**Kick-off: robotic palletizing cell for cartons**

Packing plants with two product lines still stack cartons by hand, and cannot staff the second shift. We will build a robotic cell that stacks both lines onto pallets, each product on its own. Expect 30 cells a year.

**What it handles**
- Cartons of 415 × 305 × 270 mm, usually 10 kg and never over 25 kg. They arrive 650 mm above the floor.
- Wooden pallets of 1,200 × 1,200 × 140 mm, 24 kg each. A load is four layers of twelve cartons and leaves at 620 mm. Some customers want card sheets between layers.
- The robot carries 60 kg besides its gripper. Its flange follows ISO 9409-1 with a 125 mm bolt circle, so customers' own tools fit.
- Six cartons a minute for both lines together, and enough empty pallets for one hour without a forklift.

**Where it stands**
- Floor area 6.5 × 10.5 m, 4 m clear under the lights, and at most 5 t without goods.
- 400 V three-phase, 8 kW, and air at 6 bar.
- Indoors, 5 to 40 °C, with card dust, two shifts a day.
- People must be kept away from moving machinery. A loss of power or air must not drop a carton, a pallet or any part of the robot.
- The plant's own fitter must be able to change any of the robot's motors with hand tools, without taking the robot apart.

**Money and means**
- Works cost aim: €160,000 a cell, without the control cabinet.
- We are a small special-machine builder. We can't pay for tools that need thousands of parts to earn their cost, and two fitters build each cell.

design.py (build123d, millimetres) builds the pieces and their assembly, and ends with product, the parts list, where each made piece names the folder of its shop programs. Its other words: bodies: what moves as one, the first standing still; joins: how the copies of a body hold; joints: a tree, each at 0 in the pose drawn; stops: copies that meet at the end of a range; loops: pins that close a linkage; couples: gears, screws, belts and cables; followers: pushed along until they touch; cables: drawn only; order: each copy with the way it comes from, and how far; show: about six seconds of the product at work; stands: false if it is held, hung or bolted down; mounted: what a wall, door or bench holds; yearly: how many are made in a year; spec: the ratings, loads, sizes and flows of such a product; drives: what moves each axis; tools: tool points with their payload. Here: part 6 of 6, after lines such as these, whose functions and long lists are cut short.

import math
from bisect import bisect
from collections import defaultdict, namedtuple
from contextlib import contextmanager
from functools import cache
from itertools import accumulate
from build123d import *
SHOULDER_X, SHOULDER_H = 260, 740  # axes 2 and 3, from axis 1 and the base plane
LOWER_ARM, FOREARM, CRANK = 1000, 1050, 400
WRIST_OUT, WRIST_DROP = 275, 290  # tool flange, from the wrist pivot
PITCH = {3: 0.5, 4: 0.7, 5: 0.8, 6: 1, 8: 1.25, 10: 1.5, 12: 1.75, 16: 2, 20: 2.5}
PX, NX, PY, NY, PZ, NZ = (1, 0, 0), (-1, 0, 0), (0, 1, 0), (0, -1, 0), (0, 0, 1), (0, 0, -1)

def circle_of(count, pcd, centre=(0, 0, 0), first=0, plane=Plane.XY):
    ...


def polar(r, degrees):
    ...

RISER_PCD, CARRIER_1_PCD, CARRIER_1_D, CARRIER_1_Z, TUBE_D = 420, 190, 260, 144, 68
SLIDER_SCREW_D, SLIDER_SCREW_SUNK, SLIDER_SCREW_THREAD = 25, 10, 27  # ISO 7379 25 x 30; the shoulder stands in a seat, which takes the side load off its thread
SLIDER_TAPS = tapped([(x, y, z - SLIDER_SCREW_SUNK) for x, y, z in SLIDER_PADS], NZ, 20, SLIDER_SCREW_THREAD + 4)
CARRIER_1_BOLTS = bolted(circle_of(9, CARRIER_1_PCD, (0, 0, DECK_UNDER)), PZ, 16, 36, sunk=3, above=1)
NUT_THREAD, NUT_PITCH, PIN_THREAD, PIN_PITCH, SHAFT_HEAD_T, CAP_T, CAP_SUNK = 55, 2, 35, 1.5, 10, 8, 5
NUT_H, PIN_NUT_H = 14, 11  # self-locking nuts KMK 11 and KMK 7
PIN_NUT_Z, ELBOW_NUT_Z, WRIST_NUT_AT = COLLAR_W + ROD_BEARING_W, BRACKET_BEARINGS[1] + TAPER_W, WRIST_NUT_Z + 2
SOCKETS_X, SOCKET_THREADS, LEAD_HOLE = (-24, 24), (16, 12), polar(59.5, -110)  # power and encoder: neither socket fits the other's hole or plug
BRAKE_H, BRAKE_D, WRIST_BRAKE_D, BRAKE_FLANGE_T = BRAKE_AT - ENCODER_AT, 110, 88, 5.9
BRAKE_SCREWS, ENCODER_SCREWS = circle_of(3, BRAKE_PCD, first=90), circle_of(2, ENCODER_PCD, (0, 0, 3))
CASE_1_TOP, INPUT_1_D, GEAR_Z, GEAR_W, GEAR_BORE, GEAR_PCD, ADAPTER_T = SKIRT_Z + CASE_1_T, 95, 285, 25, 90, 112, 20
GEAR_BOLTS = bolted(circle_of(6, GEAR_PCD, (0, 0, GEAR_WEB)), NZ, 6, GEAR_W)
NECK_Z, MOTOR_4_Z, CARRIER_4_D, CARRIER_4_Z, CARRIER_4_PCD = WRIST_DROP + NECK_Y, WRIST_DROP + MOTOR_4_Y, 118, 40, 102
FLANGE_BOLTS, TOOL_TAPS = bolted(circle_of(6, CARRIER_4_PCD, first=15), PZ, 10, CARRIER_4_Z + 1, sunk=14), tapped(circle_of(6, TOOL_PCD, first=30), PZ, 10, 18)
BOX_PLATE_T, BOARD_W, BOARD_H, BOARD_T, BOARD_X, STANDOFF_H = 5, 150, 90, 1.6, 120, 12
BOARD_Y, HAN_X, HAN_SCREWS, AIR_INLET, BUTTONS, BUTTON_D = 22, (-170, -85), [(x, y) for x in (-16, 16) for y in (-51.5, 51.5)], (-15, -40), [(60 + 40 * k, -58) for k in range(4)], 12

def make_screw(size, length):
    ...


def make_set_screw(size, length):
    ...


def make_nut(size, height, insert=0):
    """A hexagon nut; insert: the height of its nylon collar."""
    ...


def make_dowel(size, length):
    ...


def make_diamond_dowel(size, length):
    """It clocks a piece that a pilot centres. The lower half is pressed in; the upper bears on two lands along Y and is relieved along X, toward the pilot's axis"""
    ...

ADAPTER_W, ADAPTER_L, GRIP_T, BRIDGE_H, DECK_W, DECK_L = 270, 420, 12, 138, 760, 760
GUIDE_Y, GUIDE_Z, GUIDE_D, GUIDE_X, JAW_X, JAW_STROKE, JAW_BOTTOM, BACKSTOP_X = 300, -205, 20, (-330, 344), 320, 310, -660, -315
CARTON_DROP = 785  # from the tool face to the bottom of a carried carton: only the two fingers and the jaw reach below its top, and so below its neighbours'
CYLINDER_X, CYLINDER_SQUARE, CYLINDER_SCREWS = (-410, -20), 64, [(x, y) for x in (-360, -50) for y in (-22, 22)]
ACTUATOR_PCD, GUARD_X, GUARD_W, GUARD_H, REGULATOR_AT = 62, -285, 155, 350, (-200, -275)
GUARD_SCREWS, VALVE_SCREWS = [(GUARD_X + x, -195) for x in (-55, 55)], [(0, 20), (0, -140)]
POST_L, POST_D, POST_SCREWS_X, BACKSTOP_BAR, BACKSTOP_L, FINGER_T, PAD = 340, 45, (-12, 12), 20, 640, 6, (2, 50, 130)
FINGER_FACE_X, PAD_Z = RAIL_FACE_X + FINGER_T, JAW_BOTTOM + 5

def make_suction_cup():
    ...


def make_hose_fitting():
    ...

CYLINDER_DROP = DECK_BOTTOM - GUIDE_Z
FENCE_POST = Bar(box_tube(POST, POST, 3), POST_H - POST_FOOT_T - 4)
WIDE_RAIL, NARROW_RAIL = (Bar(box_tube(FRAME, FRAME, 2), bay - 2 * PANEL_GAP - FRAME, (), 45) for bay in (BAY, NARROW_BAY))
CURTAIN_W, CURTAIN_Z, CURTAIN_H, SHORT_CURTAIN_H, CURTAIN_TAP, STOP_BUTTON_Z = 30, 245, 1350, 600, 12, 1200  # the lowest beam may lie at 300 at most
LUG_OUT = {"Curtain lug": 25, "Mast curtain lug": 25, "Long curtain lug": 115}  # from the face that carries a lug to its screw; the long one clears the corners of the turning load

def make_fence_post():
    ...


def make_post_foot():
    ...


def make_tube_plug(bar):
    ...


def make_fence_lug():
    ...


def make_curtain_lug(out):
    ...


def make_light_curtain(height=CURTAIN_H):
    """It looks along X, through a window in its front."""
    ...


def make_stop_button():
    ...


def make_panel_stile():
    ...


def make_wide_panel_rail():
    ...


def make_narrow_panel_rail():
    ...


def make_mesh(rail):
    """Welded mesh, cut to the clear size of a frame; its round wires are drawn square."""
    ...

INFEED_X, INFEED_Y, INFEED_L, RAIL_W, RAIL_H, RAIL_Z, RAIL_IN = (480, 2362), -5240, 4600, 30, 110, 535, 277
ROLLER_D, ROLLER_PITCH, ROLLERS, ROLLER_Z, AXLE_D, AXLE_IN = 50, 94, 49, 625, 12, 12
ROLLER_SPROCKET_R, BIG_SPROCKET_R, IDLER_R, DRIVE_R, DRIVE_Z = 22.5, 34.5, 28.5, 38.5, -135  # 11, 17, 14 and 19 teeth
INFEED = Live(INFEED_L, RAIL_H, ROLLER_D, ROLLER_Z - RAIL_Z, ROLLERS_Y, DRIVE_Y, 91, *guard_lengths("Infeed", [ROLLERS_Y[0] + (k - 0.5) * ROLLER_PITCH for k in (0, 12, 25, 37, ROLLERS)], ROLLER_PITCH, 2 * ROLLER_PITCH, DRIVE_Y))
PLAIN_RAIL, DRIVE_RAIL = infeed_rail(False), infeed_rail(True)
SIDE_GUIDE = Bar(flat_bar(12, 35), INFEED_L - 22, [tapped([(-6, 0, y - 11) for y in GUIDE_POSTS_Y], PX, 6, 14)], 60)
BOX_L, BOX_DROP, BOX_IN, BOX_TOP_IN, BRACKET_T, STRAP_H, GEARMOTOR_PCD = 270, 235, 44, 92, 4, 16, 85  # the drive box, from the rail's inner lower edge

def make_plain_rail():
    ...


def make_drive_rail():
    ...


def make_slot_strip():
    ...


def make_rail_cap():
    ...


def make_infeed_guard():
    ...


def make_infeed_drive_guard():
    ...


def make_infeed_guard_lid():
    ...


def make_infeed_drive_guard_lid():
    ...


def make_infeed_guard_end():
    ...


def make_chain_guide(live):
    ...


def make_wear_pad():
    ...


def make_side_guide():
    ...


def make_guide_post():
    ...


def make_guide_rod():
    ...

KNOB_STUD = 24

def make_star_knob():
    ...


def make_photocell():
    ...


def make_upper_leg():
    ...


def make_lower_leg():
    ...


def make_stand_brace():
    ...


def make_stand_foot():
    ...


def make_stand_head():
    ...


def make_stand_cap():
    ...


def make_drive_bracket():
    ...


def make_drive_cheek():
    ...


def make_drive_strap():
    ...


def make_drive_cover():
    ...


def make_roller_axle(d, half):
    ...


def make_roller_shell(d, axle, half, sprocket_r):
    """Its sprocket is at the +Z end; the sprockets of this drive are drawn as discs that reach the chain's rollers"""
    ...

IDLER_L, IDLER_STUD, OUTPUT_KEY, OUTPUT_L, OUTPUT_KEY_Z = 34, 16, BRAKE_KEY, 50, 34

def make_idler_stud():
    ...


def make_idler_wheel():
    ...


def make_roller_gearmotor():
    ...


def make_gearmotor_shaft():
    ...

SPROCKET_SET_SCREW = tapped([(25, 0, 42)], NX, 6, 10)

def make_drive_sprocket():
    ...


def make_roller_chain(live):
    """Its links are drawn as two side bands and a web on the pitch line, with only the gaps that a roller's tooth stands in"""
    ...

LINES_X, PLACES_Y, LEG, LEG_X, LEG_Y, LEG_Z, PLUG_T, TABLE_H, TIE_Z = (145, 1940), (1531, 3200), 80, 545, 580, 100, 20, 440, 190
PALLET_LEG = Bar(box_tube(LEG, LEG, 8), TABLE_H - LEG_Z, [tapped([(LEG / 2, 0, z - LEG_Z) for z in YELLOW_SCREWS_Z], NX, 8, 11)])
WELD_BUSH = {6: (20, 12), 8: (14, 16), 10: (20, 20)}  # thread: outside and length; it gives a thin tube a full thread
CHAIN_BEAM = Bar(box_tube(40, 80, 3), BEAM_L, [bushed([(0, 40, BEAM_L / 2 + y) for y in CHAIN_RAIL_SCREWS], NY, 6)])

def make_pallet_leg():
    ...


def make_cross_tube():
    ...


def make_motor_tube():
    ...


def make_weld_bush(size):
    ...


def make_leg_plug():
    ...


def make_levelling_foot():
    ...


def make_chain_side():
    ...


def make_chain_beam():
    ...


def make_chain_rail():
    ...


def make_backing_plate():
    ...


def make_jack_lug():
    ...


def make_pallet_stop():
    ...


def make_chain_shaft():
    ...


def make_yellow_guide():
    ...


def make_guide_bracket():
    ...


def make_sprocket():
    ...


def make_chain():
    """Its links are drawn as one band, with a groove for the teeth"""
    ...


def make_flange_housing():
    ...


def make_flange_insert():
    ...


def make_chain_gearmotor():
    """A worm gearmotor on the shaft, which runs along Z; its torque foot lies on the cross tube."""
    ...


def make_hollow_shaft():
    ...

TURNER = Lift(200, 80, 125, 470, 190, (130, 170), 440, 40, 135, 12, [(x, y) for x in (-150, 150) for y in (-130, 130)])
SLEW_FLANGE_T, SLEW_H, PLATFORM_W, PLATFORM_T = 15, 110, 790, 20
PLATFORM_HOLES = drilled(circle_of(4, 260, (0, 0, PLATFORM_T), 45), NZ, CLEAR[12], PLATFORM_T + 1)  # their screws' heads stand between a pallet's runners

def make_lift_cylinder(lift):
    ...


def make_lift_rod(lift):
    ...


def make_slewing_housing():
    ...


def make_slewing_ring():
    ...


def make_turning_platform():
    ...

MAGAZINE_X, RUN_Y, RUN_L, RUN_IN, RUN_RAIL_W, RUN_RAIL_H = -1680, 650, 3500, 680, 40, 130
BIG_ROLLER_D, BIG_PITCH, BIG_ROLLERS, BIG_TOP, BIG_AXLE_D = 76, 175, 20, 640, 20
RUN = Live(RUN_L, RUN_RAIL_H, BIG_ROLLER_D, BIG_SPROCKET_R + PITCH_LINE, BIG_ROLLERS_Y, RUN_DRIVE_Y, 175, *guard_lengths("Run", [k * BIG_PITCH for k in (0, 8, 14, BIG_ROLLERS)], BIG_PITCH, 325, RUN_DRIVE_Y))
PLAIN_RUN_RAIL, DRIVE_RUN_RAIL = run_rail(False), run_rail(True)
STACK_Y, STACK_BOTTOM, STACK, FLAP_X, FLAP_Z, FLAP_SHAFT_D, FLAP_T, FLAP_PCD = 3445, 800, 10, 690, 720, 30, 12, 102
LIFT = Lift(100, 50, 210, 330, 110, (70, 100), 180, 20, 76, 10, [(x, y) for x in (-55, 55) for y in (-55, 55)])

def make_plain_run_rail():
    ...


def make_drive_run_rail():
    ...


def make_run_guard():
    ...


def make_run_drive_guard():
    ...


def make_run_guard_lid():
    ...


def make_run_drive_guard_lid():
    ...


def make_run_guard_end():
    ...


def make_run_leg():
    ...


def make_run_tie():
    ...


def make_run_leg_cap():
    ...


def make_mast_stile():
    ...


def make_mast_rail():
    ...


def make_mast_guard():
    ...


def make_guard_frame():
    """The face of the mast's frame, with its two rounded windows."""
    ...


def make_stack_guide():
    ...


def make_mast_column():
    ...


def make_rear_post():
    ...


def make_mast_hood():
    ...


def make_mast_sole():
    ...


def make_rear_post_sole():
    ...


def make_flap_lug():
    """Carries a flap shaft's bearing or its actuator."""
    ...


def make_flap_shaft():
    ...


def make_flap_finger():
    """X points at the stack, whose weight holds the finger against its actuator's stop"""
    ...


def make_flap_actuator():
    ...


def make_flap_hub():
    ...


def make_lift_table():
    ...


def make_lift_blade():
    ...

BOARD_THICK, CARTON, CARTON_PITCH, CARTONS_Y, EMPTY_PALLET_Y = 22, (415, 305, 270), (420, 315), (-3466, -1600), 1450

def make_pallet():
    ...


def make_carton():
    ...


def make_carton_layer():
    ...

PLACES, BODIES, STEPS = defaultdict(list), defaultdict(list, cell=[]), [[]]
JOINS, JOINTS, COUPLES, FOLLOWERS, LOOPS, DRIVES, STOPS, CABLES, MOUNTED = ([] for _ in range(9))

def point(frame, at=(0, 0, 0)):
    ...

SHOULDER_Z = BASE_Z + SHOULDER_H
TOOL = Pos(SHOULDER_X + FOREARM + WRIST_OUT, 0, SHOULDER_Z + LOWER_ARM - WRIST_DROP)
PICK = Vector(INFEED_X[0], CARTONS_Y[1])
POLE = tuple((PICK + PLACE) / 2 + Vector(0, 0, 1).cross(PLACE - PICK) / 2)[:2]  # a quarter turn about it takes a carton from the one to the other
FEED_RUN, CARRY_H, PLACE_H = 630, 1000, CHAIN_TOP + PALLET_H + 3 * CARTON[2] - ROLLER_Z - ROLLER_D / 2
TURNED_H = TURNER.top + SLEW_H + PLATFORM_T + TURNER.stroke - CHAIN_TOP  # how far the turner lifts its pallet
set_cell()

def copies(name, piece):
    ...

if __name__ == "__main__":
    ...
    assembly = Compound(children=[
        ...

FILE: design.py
        *copies("Suction cup", make_suction_cup()),  # Suction cup
        *copies("Hose fitting", make_hose_fitting()),  # Hose fitting
        *copies("Upper leg", make_upper_leg()),  # Upper leg
        *copies("Stand brace", make_stand_brace()),  # Stand brace
        *copies("Lower leg", make_lower_leg()),  # Lower leg
        *copies("Stand foot", make_stand_foot()),  # Stand foot
        *copies("Stand head", make_stand_head()),  # Stand head
        *copies("Stand cap", make_stand_cap()),  # Stand cap
        *copies("Drive rail", make_drive_rail()),  # Drive rail
        *copies("Slot strip", make_slot_strip()),  # Slot strip
        *copies("Rail cap", make_rail_cap()),  # Rail cap
        *copies("Infeed chain guide", make_chain_guide(INFEED)),  # Infeed chain guide
        *copies("Infeed guard", make_infeed_guard()),  # Infeed guard
        *copies("Infeed drive guard", make_infeed_drive_guard()),  # Infeed drive guard
        *copies("Infeed guard lid", make_infeed_guard_lid()),  # Infeed guard lid
        *copies("Infeed drive guard lid", make_infeed_drive_guard_lid()),  # Infeed drive guard lid
        *copies("Infeed guard end", make_infeed_guard_end()),  # Infeed guard end
        *copies("Wear pad", make_wear_pad()),  # Wear pad
        *copies("Drive bracket", make_drive_bracket()),  # Drive bracket
        *copies("Drive cheek", make_drive_cheek()),  # Drive cheek
        *copies("Drive strap", make_drive_strap()),  # Drive strap
        *copies("Roller gearmotor", make_roller_gearmotor()),  # Roller gearmotor
        *copies("Gearmotor shaft", make_gearmotor_shaft()),  # Gearmotor shaft
        *copies("Drive sprocket", make_drive_sprocket()),  # Drive sprocket
        *copies("Idler stud", make_idler_stud()),  # Idler stud
        *copies("Idler wheel", make_idler_wheel()),  # Idler wheel
        *copies("Nut M10", make_nut(10, 8.4, 3)),  # Nut M10
        *copies("Infeed chain", make_roller_chain(INFEED)),  # Infeed chain
        *copies("Drive cover", make_drive_cover()),  # Drive cover
        *copies("Roller axle", make_roller_axle(AXLE_D, RAIL_IN)),  # Roller axle
        *copies("Roller shell", make_roller_shell(ROLLER_D, AXLE_D, RAIL_IN, ROLLER_SPROCKET_R)),  # Roller shell
        *copies("Plain rail", make_plain_rail()),  # Plain rail
        *copies("Guide post", make_guide_post()),  # Guide post
        *copies("Side guide", make_side_guide()),  # Side guide
        *copies("Guide rod", make_guide_rod()),  # Guide rod
        *copies("Star knob", make_star_knob()),  # Star knob
        *copies("Photocell", make_photocell()),  # Photocell
        *copies("Carton", make_carton()),  # Carton
        *copies("Pallet leg", make_pallet_leg()),  # Pallet leg
        *copies("Leg plug", make_leg_plug()),  # Leg plug
        *copies("Cross tube", make_cross_tube()),  # Cross tube
        *copies("Motor tube", make_motor_tube()),  # Motor tube
        *copies("Weld bush M8", make_weld_bush(8)),  # Weld bush M8
        *copies("Chain side", make_chain_side()),  # Chain side
        *copies("Chain beam", make_chain_beam()),  # Chain beam
        *copies("Jack lug", make_jack_lug()),  # Jack lug
        *copies("Chain rail", make_chain_rail()),  # Chain rail
        *copies("Backing plate", make_backing_plate()),  # Backing plate
        *copies("Pallet stop", make_pallet_stop()),  # Pallet stop
        *copies("Beam plug", make_tube_plug(CHAIN_BEAM)),  # Beam plug
        *copies("Leg cap", make_tube_plug(PALLET_LEG)),  # Leg cap
        *copies("Levelling foot", make_levelling_foot()),  # Levelling foot
        *copies("Sprocket", make_sprocket()),  # Sprocket
        *copies("Chain gearmotor", make_chain_gearmotor()),  # Chain gearmotor
        *copies("Hollow shaft", make_hollow_shaft()),  # Hollow shaft
        *copies("Chain shaft", make_chain_shaft()),  # Chain shaft
        *copies("Flange housing", make_flange_housing()),  # Flange housing
        *copies("Flange insert", make_flange_insert()),  # Flange insert
        *copies("Chain", make_chain()),  # Chain
        *copies("Yellow guide", make_yellow_guide()),  # Yellow guide
        *copies("Guide bracket", make_guide_bracket()),  # Guide bracket
        *copies("Turner cylinder", make_lift_cylinder(TURNER)),  # Turner cylinder
        *copies("Turner rod", make_lift_rod(TURNER)),  # Turner rod
        *copies("Slewing housing", make_slewing_housing()),  # Slewing housing
        *copies("Slewing ring", make_slewing_ring()),  # Slewing ring
        *copies("Turning platform", make_turning_platform()),  # Turning platform
        *copies("Run leg", make_run_leg()),  # Run leg
        *copies("Run tie", make_run_tie()),  # Run tie
        *copies("Run leg cap", make_run_leg_cap()),  # Run leg cap
        *copies("Lift cylinder", make_lift_cylinder(LIFT)),  # Lift cylinder
        *copies("Lift rod", make_lift_rod(LIFT)),  # Lift rod
        *copies("Lift table", make_lift_table()),  # Lift table
        *copies("Lift blade", make_lift_blade()),  # Lift blade
        *copies("Drive run rail", make_drive_run_rail()),  # Drive run rail
        *copies("Weld bush M10", make_weld_bush(10)),  # Weld bush M10
        *copies("Weld bush M6", make_weld_bush(6)),  # Weld bush M6
        *copies("Rail plug", make_tube_plug(PLAIN_RUN_RAIL)),  # Rail plug
        *copies("Run chain guide", make_chain_guide(RUN)),  # Run chain guide
        *copies("Run guard", make_run_guard()),  # Run guard
        *copies("Run drive guard", make_run_drive_guard()),  # Run drive guard
        *copies("Run guard lid", make_run_guard_lid()),  # Run guard lid
        *copies("Run drive guard lid", make_run_drive_guard_lid()),  # Run drive guard lid
        *copies("Run guard end", make_run_guard_end()),  # Run guard end
        *copies("Run chain", make_roller_chain(RUN)),  # Run chain
        *copies("Pallet roller axle", make_roller_axle(BIG_AXLE_D, RUN_IN)),  # Pallet roller axle
        *copies("Pallet roller shell", make_roller_shell(BIG_ROLLER_D, BIG_AXLE_D, RUN_IN, BIG_SPROCKET_R)),  # Pallet roller shell
        *copies("Plain run rail", make_plain_run_rail()),  # Plain run rail
        *copies("Mast sole", make_mast_sole()),  # Mast sole
        *copies("Mast stile", make_mast_stile()),  # Mast stile
        *copies("Mast column", make_mast_column()),  # Mast column
        *copies("Flap lug", make_flap_lug()),  # Flap lug
        *copies("Mast rail", make_mast_rail()),  # Mast rail
        *copies("Mast guard", make_mast_guard()),  # Mast guard
        *copies("Guard frame", make_guard_frame()),  # Guard frame
        *copies("Mast hood", make_mast_hood()),  # Mast hood
        *copies("Rear post sole", make_rear_post_sole()),  # Rear post sole
        *copies("Rear post", make_rear_post()),  # Rear post
        *copies("Stack guide", make_stack_guide()),  # Stack guide
        *copies("Flap shaft", make_flap_shaft()),  # Flap shaft
        *copies("Flap finger", make_flap_finger()),  # Flap finger
        *copies("Flap actuator", make_flap_actuator()),  # Flap actuator
        *copies("Flap hub", make_flap_hub()),  # Flap hub
        *copies("Post foot", make_post_foot()),  # Post foot
        *copies("Fence post", make_fence_post()),  # Fence post
        *copies("Fence lug", make_fence_lug()),  # Fence lug
        *copies("Post plug", make_tube_plug(FENCE_POST)),  # Post plug
        *copies("Panel stile", make_panel_stile()),  # Panel stile
        *copies("Wide panel rail", make_wide_panel_rail()),  # Wide panel rail
        *copies("Wide mesh", make_mesh(WIDE_RAIL)),  # Wide mesh
        *copies("Narrow panel rail", make_narrow_panel_rail()),  # Narrow panel rail
        *copies("Narrow mesh", make_mesh(NARROW_RAIL)),  # Narrow mesh
        *copies("Curtain lug", make_curtain_lug(LUG_OUT["Curtain lug"])),  # Curtain lug
        *copies("Mast curtain lug", make_curtain_lug(LUG_OUT["Mast curtain lug"])),  # Mast curtain lug
        *copies("Long curtain lug", make_curtain_lug(LUG_OUT["Long curtain lug"])),  # Long curtain lug
        *copies("Curtain sender", make_light_curtain()),  # Curtain sender
        *copies("Curtain receiver", make_light_curtain()),  # Curtain receiver
        *copies("Short curtain sender", make_light_curtain(SHORT_CURTAIN_H)),  # Short curtain sender
        *copies("Short curtain receiver", make_light_curtain(SHORT_CURTAIN_H)),  # Short curtain receiver
        *copies("Stop button", make_stop_button()),  # Stop button
        *copies("Pallet", make_pallet()),  # Pallet
        *copies("Carton layer", make_carton_layer()),  # Carton layer
        *copies("Dowel 10x20", make_diamond_dowel(10, 20)),  # Dowel 10x20
        *copies("Dowel 12x28", make_diamond_dowel(12, 28)),  # Dowel 12x28
        *copies("Dowel 16x40", make_dowel(16, 40)),  # Dowel 16x40
        *copies("Screw M3x6", make_screw(3, 6)),  # Screw M3x6
        *copies("Screw M3x8", make_screw(3, 8)),  # Screw M3x8
        *copies("Screw M4x10", make_screw(4, 10)),  # Screw M4x10
        *copies("Screw M5x12", make_screw(5, 12)),  # Screw M5x12
        *copies("Screw M5x16", make_screw(5, 16)),  # Screw M5x16
        *copies("Screw M5x45", make_screw(5, 45)),  # Screw M5x45
        *copies("Screw M6x8", make_screw(6, 8)),  # Screw M6x8
        *copies("Screw M6x12", make_screw(6, 12)),  # Screw M6x12
        *copies("Screw M6x16", make_screw(6, 16)),  # Screw M6x16
        *copies("Screw M6x20", make_screw(6, 20)),  # Screw M6x20
        *copies("Screw M6x25", make_screw(6, 25)),  # Screw M6x25
        *copies("Screw M6x30", make_screw(6, 30)),  # Screw M6x30
        *copies("Screw M6x35", make_screw(6, 35)),  # Screw M6x35
        *copies("Screw M6x55", make_screw(6, 55)),  # Screw M6x55
        *copies("Screw M8x16", make_screw(8, 16)),  # Screw M8x16
        *copies("Screw M8x20", make_screw(8, 20)),  # Screw M8x20
        *copies("Screw M8x25", make_screw(8, 25)),  # Screw M8x25
        *copies("Screw M8x35", make_screw(8, 35)),  # Screw M8x35
        *copies("Screw M8x40", make_screw(8, 40)),  # Screw M8x40
        *copies("Screw M10x25", make_screw(10, 25)),  # Screw M10x25
        *copies("Screw M10x30", make_screw(10, 30)),  # Screw M10x30
        *copies("Screw M10x40", make_screw(10, 40)),  # Screw M10x40
        *copies("Screw M12x30", make_screw(12, 30)),  # Screw M12x30
        *copies("Screw M12x35", make_screw(12, 35)),  # Screw M12x35
        *copies("Screw M12x45", make_screw(12, 45)),  # Screw M12x45
        *copies("Screw M12x50", make_screw(12, 50)),  # Screw M12x50
        *copies("Screw M12x70", make_screw(12, 70)),  # Screw M12x70
        *copies("Screw M16x55", make_screw(16, 55)),  # Screw M16x55
        *copies("Screw M16x130", make_screw(16, 130)),  # Screw M16x130
        *copies("Screw M20x200", make_screw(20, 200)),  # Screw M20x200
        *copies("Set screw M6x6", make_set_screw(6, 6)),  # Set screw M6x6
        *copies("Set screw M6x10", make_set_screw(6, 10)),  # Set screw M6x10
        *copies("Set screw M8x10", make_set_screw(8, 10)),  # Set screw M8x10
        *copies("Set screw M8x50", make_set_screw(8, 50)),  # Set screw M8x50
        *copies("Set screw M10x12", make_set_screw(10, 12)),  # Set screw M10x12
    ])

ORANGE, BLACK, YELLOW, WHITE = "#f58e0c paint", "#1e1e1e paint", "#f7dc0a paint", "white paint"
STEEL, ALLOY, IRON, DUCTILE, CAST_ALUMINIUM, ALUMINIUM, PROFILE, SHEET_ALUMINIUM = "mild steel S235", "alloy steel 42CrMo4", "cast iron", "ductile iron", "aluminium A356", "aluminium 6061-T6", "aluminium 6063-T6", "aluminium 5052-H32"
MADE = [
    (IRON, BLACK, "Base"), (CAST_ALUMINIUM, BLACK, "Connector box"), (IRON, ORANGE, "Turntable"), (DUCTILE, ORANGE, "Crank, Elbow bracket, Drive rod, Rear rod, Upper rod"),
    (CAST_ALUMINIUM, ORANGE, "Gearbox cover, Lower arm, Forearm, Wrist housing"), (ALUMINIUM, ORANGE, "Rod cap, Hub cap, Motor adapter"), ("steel C45", ORANGE, "Tool flange, Stop pin"),
    (ALLOY, "blackened steel", "Rod pin, Elbow shaft, Wrist shaft"), (ALLOY, ORANGE, "Pin washer"), (STEEL, ORANGE, "Harness bracket, Arm line bracket"), (ALLOY, "steel", "Main motor shaft, Wrist motor shaft, Pinion, Centre gear"), ("steel C45", "steel", "Elbow sleeve, Wrist sleeve, Forearm spacer, Bracket spacer, Cable tube"),
    (PROFILE, BLACK, "Main motor housing, Wrist motor housing, Plain rail, Drive rail, Side guide"), (ALUMINIUM, BLACK, "Front shield, Motor end cap"), (SHEET_ALUMINIUM, BLACK, "Connector plate"), ("FR4", "green plastic", "Measurement board"),
    (ALUMINIUM, "aluminium", "Rear shield, Adapter plate, Tool spigot, Bridge cheek, Gripper deck, Gripper flank, Valve plate, Shaft hanger, Jaw beam, Jaw slat, Backstop post, Backstop rail, Arm hub, Arm tube, Hook collar, Pallet hook, Guide post"),
    (SHEET_ALUMINIUM, "aluminium", "Jaw lip"), ("hardened shaft steel", "chrome", "Guide shaft"), ("stainless steel 303", "stainless steel", "Swing shaft, Long swing shaft, Guide rod"), (ALLOY, "zinc steel", "Backstop finger"), ("phosphor bronze", "bronze", "Swing bush"), ("steel C45", "zinc steel", "Guide bush, Chain shaft"),
    (STEEL, BLACK, "Pedestal top, Riser, Leg side, Leg outer skin, Leg inner skin, Pedestal sole, Panel stile, Wide panel rail, Narrow panel rail, Upper leg, Lower leg, Stand brace, Stand foot, Stand head, Stand cap, Drive bracket, Drive cheek, Drive strap, Drive cover"),
    (STEEL, BLACK, "Infeed guard, Infeed drive guard, Infeed guard end, Run guard, Run drive guard, Run guard end, Jack lug, Pallet stop, Turning platform, Guard frame"), (STEEL, "zinc steel", "Backing plate"),
    (STEEL, BLACK, "Infeed guard lid, Infeed drive guard lid, Run guard lid, Run drive guard lid"), ("wear steel 450 HB", BLACK, "Stop slider"),
    (STEEL, BLACK, "Pallet leg, Cross tube, Motor tube, Leg plug, Chain side, Chain beam, Plain run rail, Drive run rail, Run leg, Run tie, Run leg cap, Mast stile, Mast rail, Lift table, Lift blade"), ("structural steel S355", BLACK, "Flap shaft, Flap finger"),
    (STEEL, YELLOW, "Fence post, Post foot, Fence lug, Curtain lug, Long curtain lug, Yellow guide, Guide bracket"), (STEEL, WHITE, "Mast column, Mast hood, Mast sole, Rear post, Rear post sole, Flap lug, Stack guide, Mast curtain lug"), (STEEL, "#a8a8a4 paint", "Mast guard"),
]


def thread(male, d, start, end, pitch=None):
    return {"male": male, "d": d, "pitch": pitch or PITCH[d], "from": list(start), "to": list(end)}


def taps(d, places, way, depth):
    return [thread(False, d, at, Vector(at) + Vector(way) * depth) for at in [(*p, 0)[:3] for p in places]]


def bought(name, finish, grams, material="steel", **more):
    return {"bought": name, "finish": finish, "material": material, "grams": grams, **more}


def unit(name, **parts):
    """The fixed and moving parts of one bought unit: piece=(finish, grams) or (finish, grams, threads)."""
    return {piece.replace("_", " "): bought(name, finish, grams, **({"threads": rest[0]} if rest else {})) for piece, (finish, grams, *rest) in parts.items()}


PIECES = {name: {"folder": name.lower().replace(" ", "_"), "material": material, "finish": finish} for material, finish, names in MADE for name in names.split(", ")}
PIECES["Mast curtain lug"]["folder"] = PIECES["Curtain lug"]["folder"]
PIECES["Rod pin"]["threads"] = [thread(True, PIN_THREAD, (0, 0, PIN_NUT_Z), (0, 0, PIN_NUT_Z + PIN_NUT_H + 1), PIN_PITCH)]
for name, nut in (("Elbow shaft", ELBOW_NUT_Z), ("Wrist shaft", WRIST_NUT_AT)):
    PIECES[name]["threads"] = [thread(True, NUT_THREAD, (0, 0, nut), (0, 0, nut + NUT_H + 1), NUT_PITCH)]
PIECES["Guide post"]["threads"], PIECES["Guide rod"]["threads"] = [thread(True, 8, (0, 0, -2), (0, 0, -12))], [thread(True, 6, (0, 0, -2), (0, 0, -10))]
PIECES["Side guide"]["threads"] = taps(6, SIDE_GUIDE.cuts[0].places, PX, 12)
for rail in ("Plain rail", "Drive rail"):
    PIECES[rail]["threads"] = taps(8, PLAIN_RAIL.cuts[1].places, NY, 14)
# Screws are of grade 12.9 in the arm and 8.8 elsewhere. All without a lock nut get threadlocker, and those that stand in grease a sealing washer or thread sealant; these aren't drawn
STANDARDS = {"Screw": "ISO4762", "Set screw": "ISO4026", "Dowel": "ISO2338", "Nut": "ISO7040", "Thin nut": "ISO4035", "O-ring": "ORING"}
PIECES |= {name: {"bought": f"{standard} {name.rpartition(' ')[2]}"} for name in PLACES for kind, standard in STANDARDS.items() if name.startswith(kind)}
PIECES |= {f"Weld bush M{size}": bought(f"threaded weld bush M{size}, {outside} x {length}", BLACK, round(outside**2 * length / 240), threads=taps(size, [(0, 0)], PZ, length)) for size, (outside, length) in WELD_BUSH.items()}
ENCODER_TAPS = taps(3, [(x, y, BRAKE_H) for x, y, _ in ENCODER_SCREWS], NZ, 8)
PIECES |= {
    **unit("hollow cycloidal reducer RV-200C, 34.86:1, 1960 N m, with main bearings and seals", Swivel_reducer_carrier=("steel", 29000, taps(16, [(x, y, CARRIER_1_Z) for x, y, _ in CARRIER_1_BOLTS.places], PZ, 30)),
           Swivel_reducer_case=("blackened steel", 24000), Swivel_reducer_input=("steel", 2700, taps(6, [(x, y, GEAR_Z) for x, y, _ in GEAR_BOLTS.places], NZ, 16))),
    **unit("cycloidal reducer RV-320E, 185:1, 3136 N m, with main bearings and seals", Main_reducer_carrier=("steel", 26000), Main_reducer_case=("blackened steel", 16800), Main_reducer_input=("steel", 1500)),
    **unit("cycloidal reducer RV-42N, 81:1, 412 N m, with main bearings and seals", Wrist_reducer_carrier=("steel", 3800, taps(10, [(x, y, CARRIER_4_Z) for x, y, _ in FLANGE_BOLTS.places], PZ, 18)), Wrist_reducer_case=("#f58e0c paint", 2000), Wrist_reducer_input=("steel", 500)),
    **unit("frameless servo motor 400 V 6.3 kW, 28 N m at stall, 20 N m at 3000 rpm, 45 N m peak, 14 A", Main_stator=("copper", 8770), Main_rotor=("steel", 5860)),
    **unit("frameless servo motor 400 V 1.2 kW, 4 N m at 3000 rpm, 12 N m peak, 2.6 A", Wrist_stator=("copper", 2300), Wrist_rotor=("steel", 1300)),
    **unit("permanent-magnet holding brake, closed without power, 24 V 20 W, 45 N m", Brake_body=("zinc steel", 1800, ENCODER_TAPS), Brake_disc=("steel", 450)),
    **unit("permanent-magnet holding brake, closed without power, 24 V 12 W, 6 N m", Wrist_brake_body=("zinc steel", 1100, ENCODER_TAPS), Wrist_brake_disc=("steel", 420)),
    **unit("multi-turn absolute encoder 5 V, hollow shaft 12", Encoder_body=("black plastic", 120), Encoder_hub=("steel", 30)),
    **unit("tapered roller bearing 32012 X with its Nilos sealing ring", Bearing_32012_inner=("steel", 350), Bearing_32012_outer=("steel", 240)),
    **unit("sealed spherical roller bearing BS2-2208", Bearing_22208_inner=("steel", 290), Bearing_22208_outer=("steel", 280)),
    **unit("ball bearing 6208-2RS C3", Bearing_6208_inner=("steel", 150), Bearing_6208_outer=("steel", 220)),
    **unit("ball bearing 6206-2RS C3", Bearing_6206_inner=("steel", 80), Bearing_6206_outer=("steel", 120)),
    **unit("pneumatic cylinder 50 x 310, 6 bar, with two position switches", Clamp_cylinder=("aluminium", 2300, taps(6, [(*at, CYLINDER_DROP) for at in CYLINDER_SCREWS], NZ, 14)), Clamp_rod=("chrome", 950, taps(12, [(0, 0)], NZ, 24))),
    **unit("pneumatic three-position rotary actuator 10 N m, 6 bar, with adjustable stops, position switches and clamping hollow shaft", Swing_actuator=("aluminium", 950, taps(6, circle_of(4, ACTUATOR_PCD, first=45), PZ, 16)), Swing_hub=("steel", 330)),
    **unit("pneumatic rotary actuator 200 N m, 6 bar, with adjustable stops, end switches and keyed hollow shaft", Flap_actuator=("aluminium", 4800, taps(10, circle_of(4, FLAP_PCD, first=45), PZ, 16)), Flap_hub=("steel", 1300)),
    **unit("pneumatic guided three-position lifting cylinder 100 x 210, middle position at 70, 6 bar, with a rod lock and three position switches", Lift_cylinder=("aluminium", 13000), Lift_rod=("chrome", 9000, taps(10, [(*at, LIFT.top) for at in LIFT.screws], NZ, 20))),
    **unit("pneumatic guided lifting cylinder 200 x 125, 6 bar, with a rod lock and two position switches", Turner_cylinder=("aluminium", 52000), Turner_rod=("chrome", 48000, taps(12, [(*at, TURNER.top) for at in TURNER.screws], NZ, 20))),
    **unit("worm slewing drive 9 inch, 61:1, with a geared brake motor 400 V 0.55 kW and an encoder", Slewing_housing=("#1e1e1e paint", 42000), Slewing_ring=("steel", 21000, taps(12, [(x, y, SLEW_H) for x, y, _ in PLATFORM_HOLES.places], NZ, 19))),
    **unit("conveyor roller 50 x 554 with an 08B sprocket of 11 teeth, ball bearings and spring-loaded axle", Roller_axle=("zinc steel", 510), Roller_shell=("chrome", 1100)),
    **unit("pallet conveyor roller 76 x 1360 with an 08B sprocket of 17 teeth, ball bearings and spring-loaded axle", Pallet_roller_axle=("zinc steel", 3400), Pallet_roller_shell=("zinc steel", 6000)),
    **unit("idler sprocket 08B, 14 teeth, on an M10 stud, with ball bearings", Idler_stud=("zinc steel", 55, [thread(True, 10, (0, 0, 0), (0, 0, -IDLER_STUD))]), Idler_wheel=("zinc steel", 180)),
    **unit("geared motor 400 V 0.37 kW, 80 rpm, with keyed shaft, thermal switch and terminal box", Roller_gearmotor=("#1e1e1e paint", 10500, taps(6, circle_of(4, GEARMOTOR_PCD, first=45), NZ, 14)), Gearmotor_shaft=("steel", 390)),
    **unit("shaft-mounted worm geared motor 400 V 0.75 kW, 28 rpm, with shrink disc", Chain_gearmotor=("#1e1e1e paint", 17000), Hollow_shaft=("steel", 900)),
    **unit("flange bearing unit FYTB 30 TF, with two grub screws", Flange_housing=("#1e1e1e paint", 650), Flange_insert=("steel", 280)),
    "Lock nut KMK7": bought("self-locking nut KMK 7, M35 x 1.5, with its locking insert and grub screw", "steel", 80, threads=[thread(False, PIN_THREAD, (0, 0, 0), (0, 0, PIN_NUT_H), PIN_PITCH)]),
    "Lock nut KMK11": bought("self-locking nut KMK 11, M55 x 2, with its locking insert and grub screw", "steel", 200, threads=[thread(False, NUT_THREAD, (0, 0, 0), (0, 0, NUT_H), NUT_PITCH)]),
    "Wave spring": bought("bearing preload wave spring 61 x 52 x 0.5, free height 4", "steel", 3, "spring steel", flexible=True),
    "Shoulder screw": bought("shoulder screw ISO 7379 25 x 30, M20", "blackened steel", 300, threads=[thread(True, SLIDER_TAPS.d, (0, 0, -SLIDER_SCREW_SUNK), (0, 0, -SLIDER_SCREW_SUNK - SLIDER_SCREW_THREAD))]),
    "Stop buffer": bought("polyurethane buffer sleeve 60 x 40 x 30, 90 Shore A", "#f08a14 plastic", 58, "rubber"),
    "Thrust washer": bought("self-lubricating thrust washer 62 x 90 x 2, PTFE on steel", "bronze", 50),
    "Guide liner": bought("self-lubricating polymer plain bush 20 x 23 x 20, for dry running", "#e8dc9a plastic", 3, "acetal (POM)"),
    "Dowel 12x28": bought("hardened diamond dowel pin 12 x 28, shank p6, head e7", "steel", 20), "Dowel 10x20": bought("hardened diamond dowel pin 10 x 20, shank p6, head e7", "steel", 10),
    "Buffer pin": bought("hardened oversize dowel pin 25.04 x 120", "steel", 460),
    "Buffer": bought("polyurethane buffer sleeve 45 x 25 x 36, 90 Shore A", "black rubber", 48, "rubber"),
    "Tube bush": bought("cable protection bush 55", "black plastic", 9, "PA6"),
    "Arm grommet": bought("slit cable grommet 44 for four cables", "black rubber", 30, "rubber NBR"),
    "Seal 40x55x8": bought("rotary shaft seal 40 x 55 x 8", "black rubber", 12, "rubber NBR"),
    "Seal 65x85x10": bought("rotary shaft seal 65 x 85 x 10", "black rubber", 35, "rubber NBR"),
    "Key 10x8x50": bought("parallel key DIN 6885 A 10 x 8 x 50", "steel", 30),
    "Key 8x7x28": bought("parallel key DIN 6885 A 8 x 7 x 28", "steel", 11),
    "Motor socket": bought("keyed power socket M23, 6 pins, with plug, 630 V 30 A", "#1e1e1e paint", 90, "zinc", threads=[thread(True, SOCKET_THREADS[0], (0, 0, 0), (0, 0, -10))]),
    "Encoder socket": bought("keyed signal socket M17, 12 pins, with plug, 60 V 3 A", "#1e1e1e paint", 45, "zinc", threads=[thread(True, SOCKET_THREADS[1], (0, 0, 0), (0, 0, -10))]),
    "Harness socket": bought("keyed bulkhead socket, Han 16 B housing with earth contact and four CD modules, 500 V 40 A", "grey paint", 260, "aluminium"),
    "Air inlet": bought("bulkhead push-in fitting M12 for hose 10", "brass", 35, "brass", threads=[thread(True, 12, (0, 0, 0), (0, 0, -13))]),
    "Brake button": bought("shrouded push button switch M12, 24 V 2 A", "black plastic", 14, "brass", threads=[thread(True, BUTTON_D, (0, 0, 0), (0, 0, -14))]),
    "Standoff": bought("male-female standoff M3 x 12", "brass", 2, "brass", threads=[thread(True, 3, (0, 0, 0), (0, 0, -5)), thread(False, 3, (0, 0, STANDOFF_H), (0, 0, STANDOFF_H - 7))]),
    "Harness grommet": bought("slit cable grommet 55 for ten cables", "black rubber", 35, "rubber NBR"),
    "Hose clamp": bought("two-way hose and cable clamp, 10 and 6, with an M6 insert", "black plastic", 18, "PA6", threads=taps(6, [(0, 0)], PZ, 11)),
    "Grip pad": bought("self-adhesive grip pad 50 x 130 x 2 of natural rubber", "#c8ccd0 plastic", 15, "rubber NR"),
    "Hose fitting": bought("push-in fitting M5 for hose 6, with its sealing ring", "brass", 6, "brass", threads=[thread(True, 5, (0, 0, 0), (0, 0, -5))]),
    "Suction cup": bought("bellows suction cup 68 of NBR on an M16 fitting", "black rubber", 60, "aluminium", threads=[thread(True, 16, (0, 0, 0), (0, 0, -16))]),
    "Valve terminal": bought("valve terminal 24 V with a bistable 5/2 valve for the clamp, valves for the swing actuators' three positions, a non-return valve, a multi-stage vacuum ejector and a vacuum switch", "aluminium", 1400, "aluminium", threads=taps(6, VALVE_SCREWS, PZ, 14)),
    "Regulator": bought("pressure regulator with mounting stud M12", "black plastic", 250, "aluminium", threads=[thread(True, 12, (0, 0, 0), (0, 0, -GRIP_T))]),
    "Photocell": bought("diffuse photoelectric sensor 24 V on an M8 stud", "black plastic", 35, "ABS", threads=[thread(True, 8, (0, 0, 0), (0, 0, -10))]),
    **{f"{kind} {end}": bought(f"safety light curtain {end}, type 4, 24 V, {height} high, 30 resolution, with fixed blanking and muting by pattern", YELLOW, grams, "aluminium",
                                threads=taps(6, [(0, 0, 0)], PZ, CURTAIN_TAP) + taps(6, [(0, 0, height)], NZ, CURTAIN_TAP))
       for kind, height, grams in (("Curtain", CURTAIN_H, 1150), ("Short curtain", SHORT_CURTAIN_H, 520)) for end in ("sender", "receiver")},

    "Stop button": bought("emergency stop button in its box, red mushroom head, two break contacts, 24 V", "#f7dc0a plastic", 160, "PC", threads=taps(6, [(0, 0)], PZ, CURTAIN_TAP)),
    "Post plug": bought("tube plug 50 x 50", "#f7dc0a plastic", 15, "HDPE"), "Leg cap": bought("tube plug 80 x 80", "black plastic", 40, "HDPE"),
    "Beam plug": bought("tube plug 40 x 80", "black plastic", 20, "HDPE"), "Rail plug": bought("tube plug 40 x 130", "black plastic", 32, "HDPE"),
    "Wide mesh": bought("welded wire mesh 104 x 104 x 6, 1360 x 1450", BLACK, 7800), "Narrow mesh": bought("welded wire mesh 104 x 104 x 6, 846 x 1450", BLACK, 4700),
    "Slot strip": bought("slot cover strip for a 10 slot, 4600 long", "#1f9a4a plastic", 300, "PVC"),
    "Star knob": bought("star knob M6 x 24", "black plastic", 18, "PA6", threads=[thread(True, 6, (0, 0, 0), (0, 0, -KNOB_STUD))]),
    "Drive sprocket": bought("sprocket 08B, 19 teeth, bored 25 with a keyway", "blackened steel", 470, threads=taps(6, SPROCKET_SET_SCREW.places, NX, 9)),
    "Infeed chain": bought("roller chain 08B, 9.4 m", "blackened steel", 6500), "Run chain": bought("roller chain 08B, 6.9 m", "blackened steel", 4800),
    "Infeed chain guide": bought("UHMW-PE chain guide 38 x 16, 4337 long", "black plastic", 2450, "HDPE"), "Run chain guide": bought("UHMW-PE chain guide 38 x 16, 3069 long", "black plastic", 1730, "HDPE"),
    "Wear pad": bought("nylon wear pad 100 x 25 x 2.5, etched for bonding", "black plastic", 7, "PA6"), "Chain rail": bought("UHMW-PE chain rail 30 x 12, 1190 long, counterbored", "black plastic", 395, "HDPE"),
    "Rail cap": bought("profile end cap 30 x 110", "black plastic", 15, "PA6"),
    "Sprocket": bought("sprocket 12B, 21 teeth, with taper bush 30", "blackened steel", 1400), "Chain": bought("roller chain 12B with straight side plates", "blackened steel", 4200),
    "Levelling foot": bought("levelling foot M16 with a 100 base plate and a lock nut", "zinc steel", 750, threads=[thread(True, 16, (0, 0, 24), (0, 0, LEG_Z + 30))]),
    "Pallet": bought("wooden pallet 1200 x 1200", "#f3cf86 paint", 24000, "pine", prop=True),
    "Carton": bought("filled carton 415 x 305 x 270", "#fbe6ac paint", 10000, "card", prop=True),
    "Carton layer": bought("layer of twelve filled cartons", "#fbe6ac paint", 120000, "card", prop=True),
}

GRIP_GAP = 1
CARTON_X = FINGER_FACE_X + PAD[0] + GRIP_GAP + CARTON[1] / 2


def holding(turn, lift, clear=0):
    """The axes' angles with the gripper round the picked carton, which has turned about its pole and risen; clear: how far the fingers stand off it."""
    yaw = turn - 180
    tool = Vector(POLE) + (PICK - Vector(POLE)).rotate(Axis.Z, turn) - Vector(*polar(CARTON_X + clear, yaw))
    out, up = tool.length - WRIST_OUT - SHOULDER_X, ROLLER_Z + ROLLER_D / 2 + lift + CARTON_DROP + WRIST_DROP - SHOULDER_Z
    span, rise, swivel = math.hypot(out, up), math.atan2(up, out), math.degrees(math.atan2(tool.Y, tool.X))
    opening = lambda near, far: math.acos((near**2 + span**2 - far**2) / (2 * near * span))
    angles = swivel, 90 - math.degrees(rise + opening(LOWER_ARM, FOREARM)), math.degrees(opening(FOREARM, LOWER_ARM) - rise), yaw - swivel
    return {f"axis {k}": round(angle, 3) for k, angle in enumerate(angles, 1)}


def palletizing():
    """The robot comes down round a carton of the near line, wide of both its sides, and closes on it. It lowers it outside the open layer and moves it up to the last row; cartons run in, and the pallet is turned."""
    reach = lambda seconds, *pose: {"move": holding(*pose), "seconds": seconds, "steady": True}
    carry = lambda turn, lift, seconds: {"move": holding(turn, lift) | {"picked.turn": turn, "picked.slide": lift}, "seconds": seconds, "steady": True}
    feed = {f"infeed {k}": round(math.degrees(FEED_RUN * ROLLER_SPROCKET_R / DRIVE_R / (ROLLER_D / 2))) for k in (1, 2)} | {name: FEED_RUN for name in ("carton 1.1", "carton 2.1", "carton 2.2")}
    down = PLACE_H + 0.5
    return [{"move": holding(0, 600, 70), "seconds": 1.1}, reach(0.3, 0, 200, 70), reach(0.3, 0, 0, 70), reach(0.15, 0, 0),
            {"move": {"clamp": JAW_X - PAD[0] - CARTON_X - CARTON[1] / 2 - GRIP_GAP}, "seconds": 0.4}, *(carry(0, CARRY_H * k / 20, 0.045) for k in range(1, 21)),
            *(carry(88 * k / 32, CARRY_H, 0.04) for k in range(1, 33)), carry(88, (CARRY_H + down) / 2, 0.1), carry(88, down, 0.1), carry(90, down, 0.2), {"move": {"clamp": 0}, "seconds": 0.4},
            *(reach(0.06, 90, down + 40 * k) for k in range(1, 6)), {"move": {f"axis {k}": 0 for k in (1, 2, 3, 4)} | {"turner lift": TURNER.stroke - TURNED_H} | feed, "seconds": 1.2},
            {"move": {"turner lift": TURNER.stroke, "load.slide": TURNED_H}, "seconds": 0.6}, {"move": {"turner": -90, "load.turn": -90}, "seconds": 1.5}]


product = {
    "name": "Robotic carton palletizing cell",
    "yearly": 30,
    "pieces": PIECES,
    "bodies": dict(BODIES),
    "joins": JOINS,
    # Each axis runs through its range with the other at its "after" value; the controller keeps the lower arm and the forearm between 22 and 158 degrees apart, and the gripper off the fence and the base
    "joints": JOINTS,
    "stops": STOPS,
    "loops": LOOPS,
    "couples": COUPLES,
    "followers": FOLLOWERS,
    "drives": DRIVES,
    # The arm is rated for 60 kg in its 70 kg gripper. The jaw's dry liners (friction 0.15) pass 620 N of the clamp's 990, and with that the rubber pads hold four times the weight of a 25 kg carton.
    # At full reach that load tilts axis 1 with 6100 N m of the 8820 that its bearing allows; the controller lowers the acceleration there to stay under it.
    "tools": [{"on": "Gripper deck-1", "at": point(TOOL, (0, 0, CARTON[2] - CARTON_DROP)), "payload_kg": 60}],
    # The control cabinet stands outside the fence and is left out; the arm's cables end at the two sockets of the connector box, the conveyors' in the floor duct.
    # 400 V three-phase, by a 32 A breaker and two safety contactors: four servo drivers (axes 1 to 3: 14 A, 28 A peak; axis 4: 2.6 A, 8 A peak), by the power socket and a 4 x 2.5 mm2 cable
    #     with a brake pair to each motor; an inverter with a stopping ramp and a 4 x 1.5 mm2 cable for each of the seven conveyor motors (1.1 and 2 A) and the turner's (1.5 A, with its brake and encoder).
    # Earth: from the power socket to the connector plate's stud and the base, and by a core of each motor cable to its motor.
    # 24 V, 5 A, fused in the cabinet, by the signal socket: the measurement board; the four brakes (0.83 A each, the wrist's 0.5), each from its output of the cabinet or its release button, by a diode
    #     of the board, with a 33 V suppressor across the coil so that it closes in 40 ms; the buttons are live only while the cabinet's key switch is at "release"; the gripper's valve terminal
    #     (0.4 A) and its clamp, swing and vacuum switches, by the 6 mm cable, flaps and turner go to inputs of the cabinet; the flaps open only with the lift up.
    # 5 V, 1 A, from the board's converter: the four encoders, each by its own cable and its own biased RS-485 pair at 2.5 Mbit/s, which the board reads at once and sends on by a fifth pair;
    #     the board's 3.6 V cell keeps their turn counts, which are set at each axis' zero marks.
    # 24 V, 2 A, from the cabinet's safety controller, by a 5 mm cable to each: the five light curtains, whose receivers' two safe outputs go to its inputs, and the three stop buttons, each on two channels.
    #     A curtain is blanked where a conveyor crosses it, and is muted only for the outline of a carton, a load or an empty pallet while that line runs.
    # Air, 6 bar: inlet, 10 mm hose, regulator and valves, then the clamp, both swing actuators and the ejector of the four cups. The magazine's and the turner's valves are in the cabinet.
    # A stop button (these three, or the cabinet's) or a broken curtain brakes the drives and drops both contactors and the brake outputs; the reset is on the cabinet, outside. It also opens the dump valve
    #     of magazine and turner: the rod locks hold both lifts, and the stack's weight keeps the flaps shut. The gripper's air branches off before that valve and stays on; if the supply itself fails,
    #     the non-return valve keeps a carton clamped, and a pallet's weight keeps its hooks shut.
    "cables": CABLES,
    "order": STEPS[0],
    "show": palletizing(),
    "stands": False,
    "mounted": MOUNTED,  # by floor anchors in their holes, which aren't drawn
    "spec": {"grams": 3640000,
             "volts": 400, "watts": 8000, "mates": [["Tool flange-1", "PCD 125"]]},
}
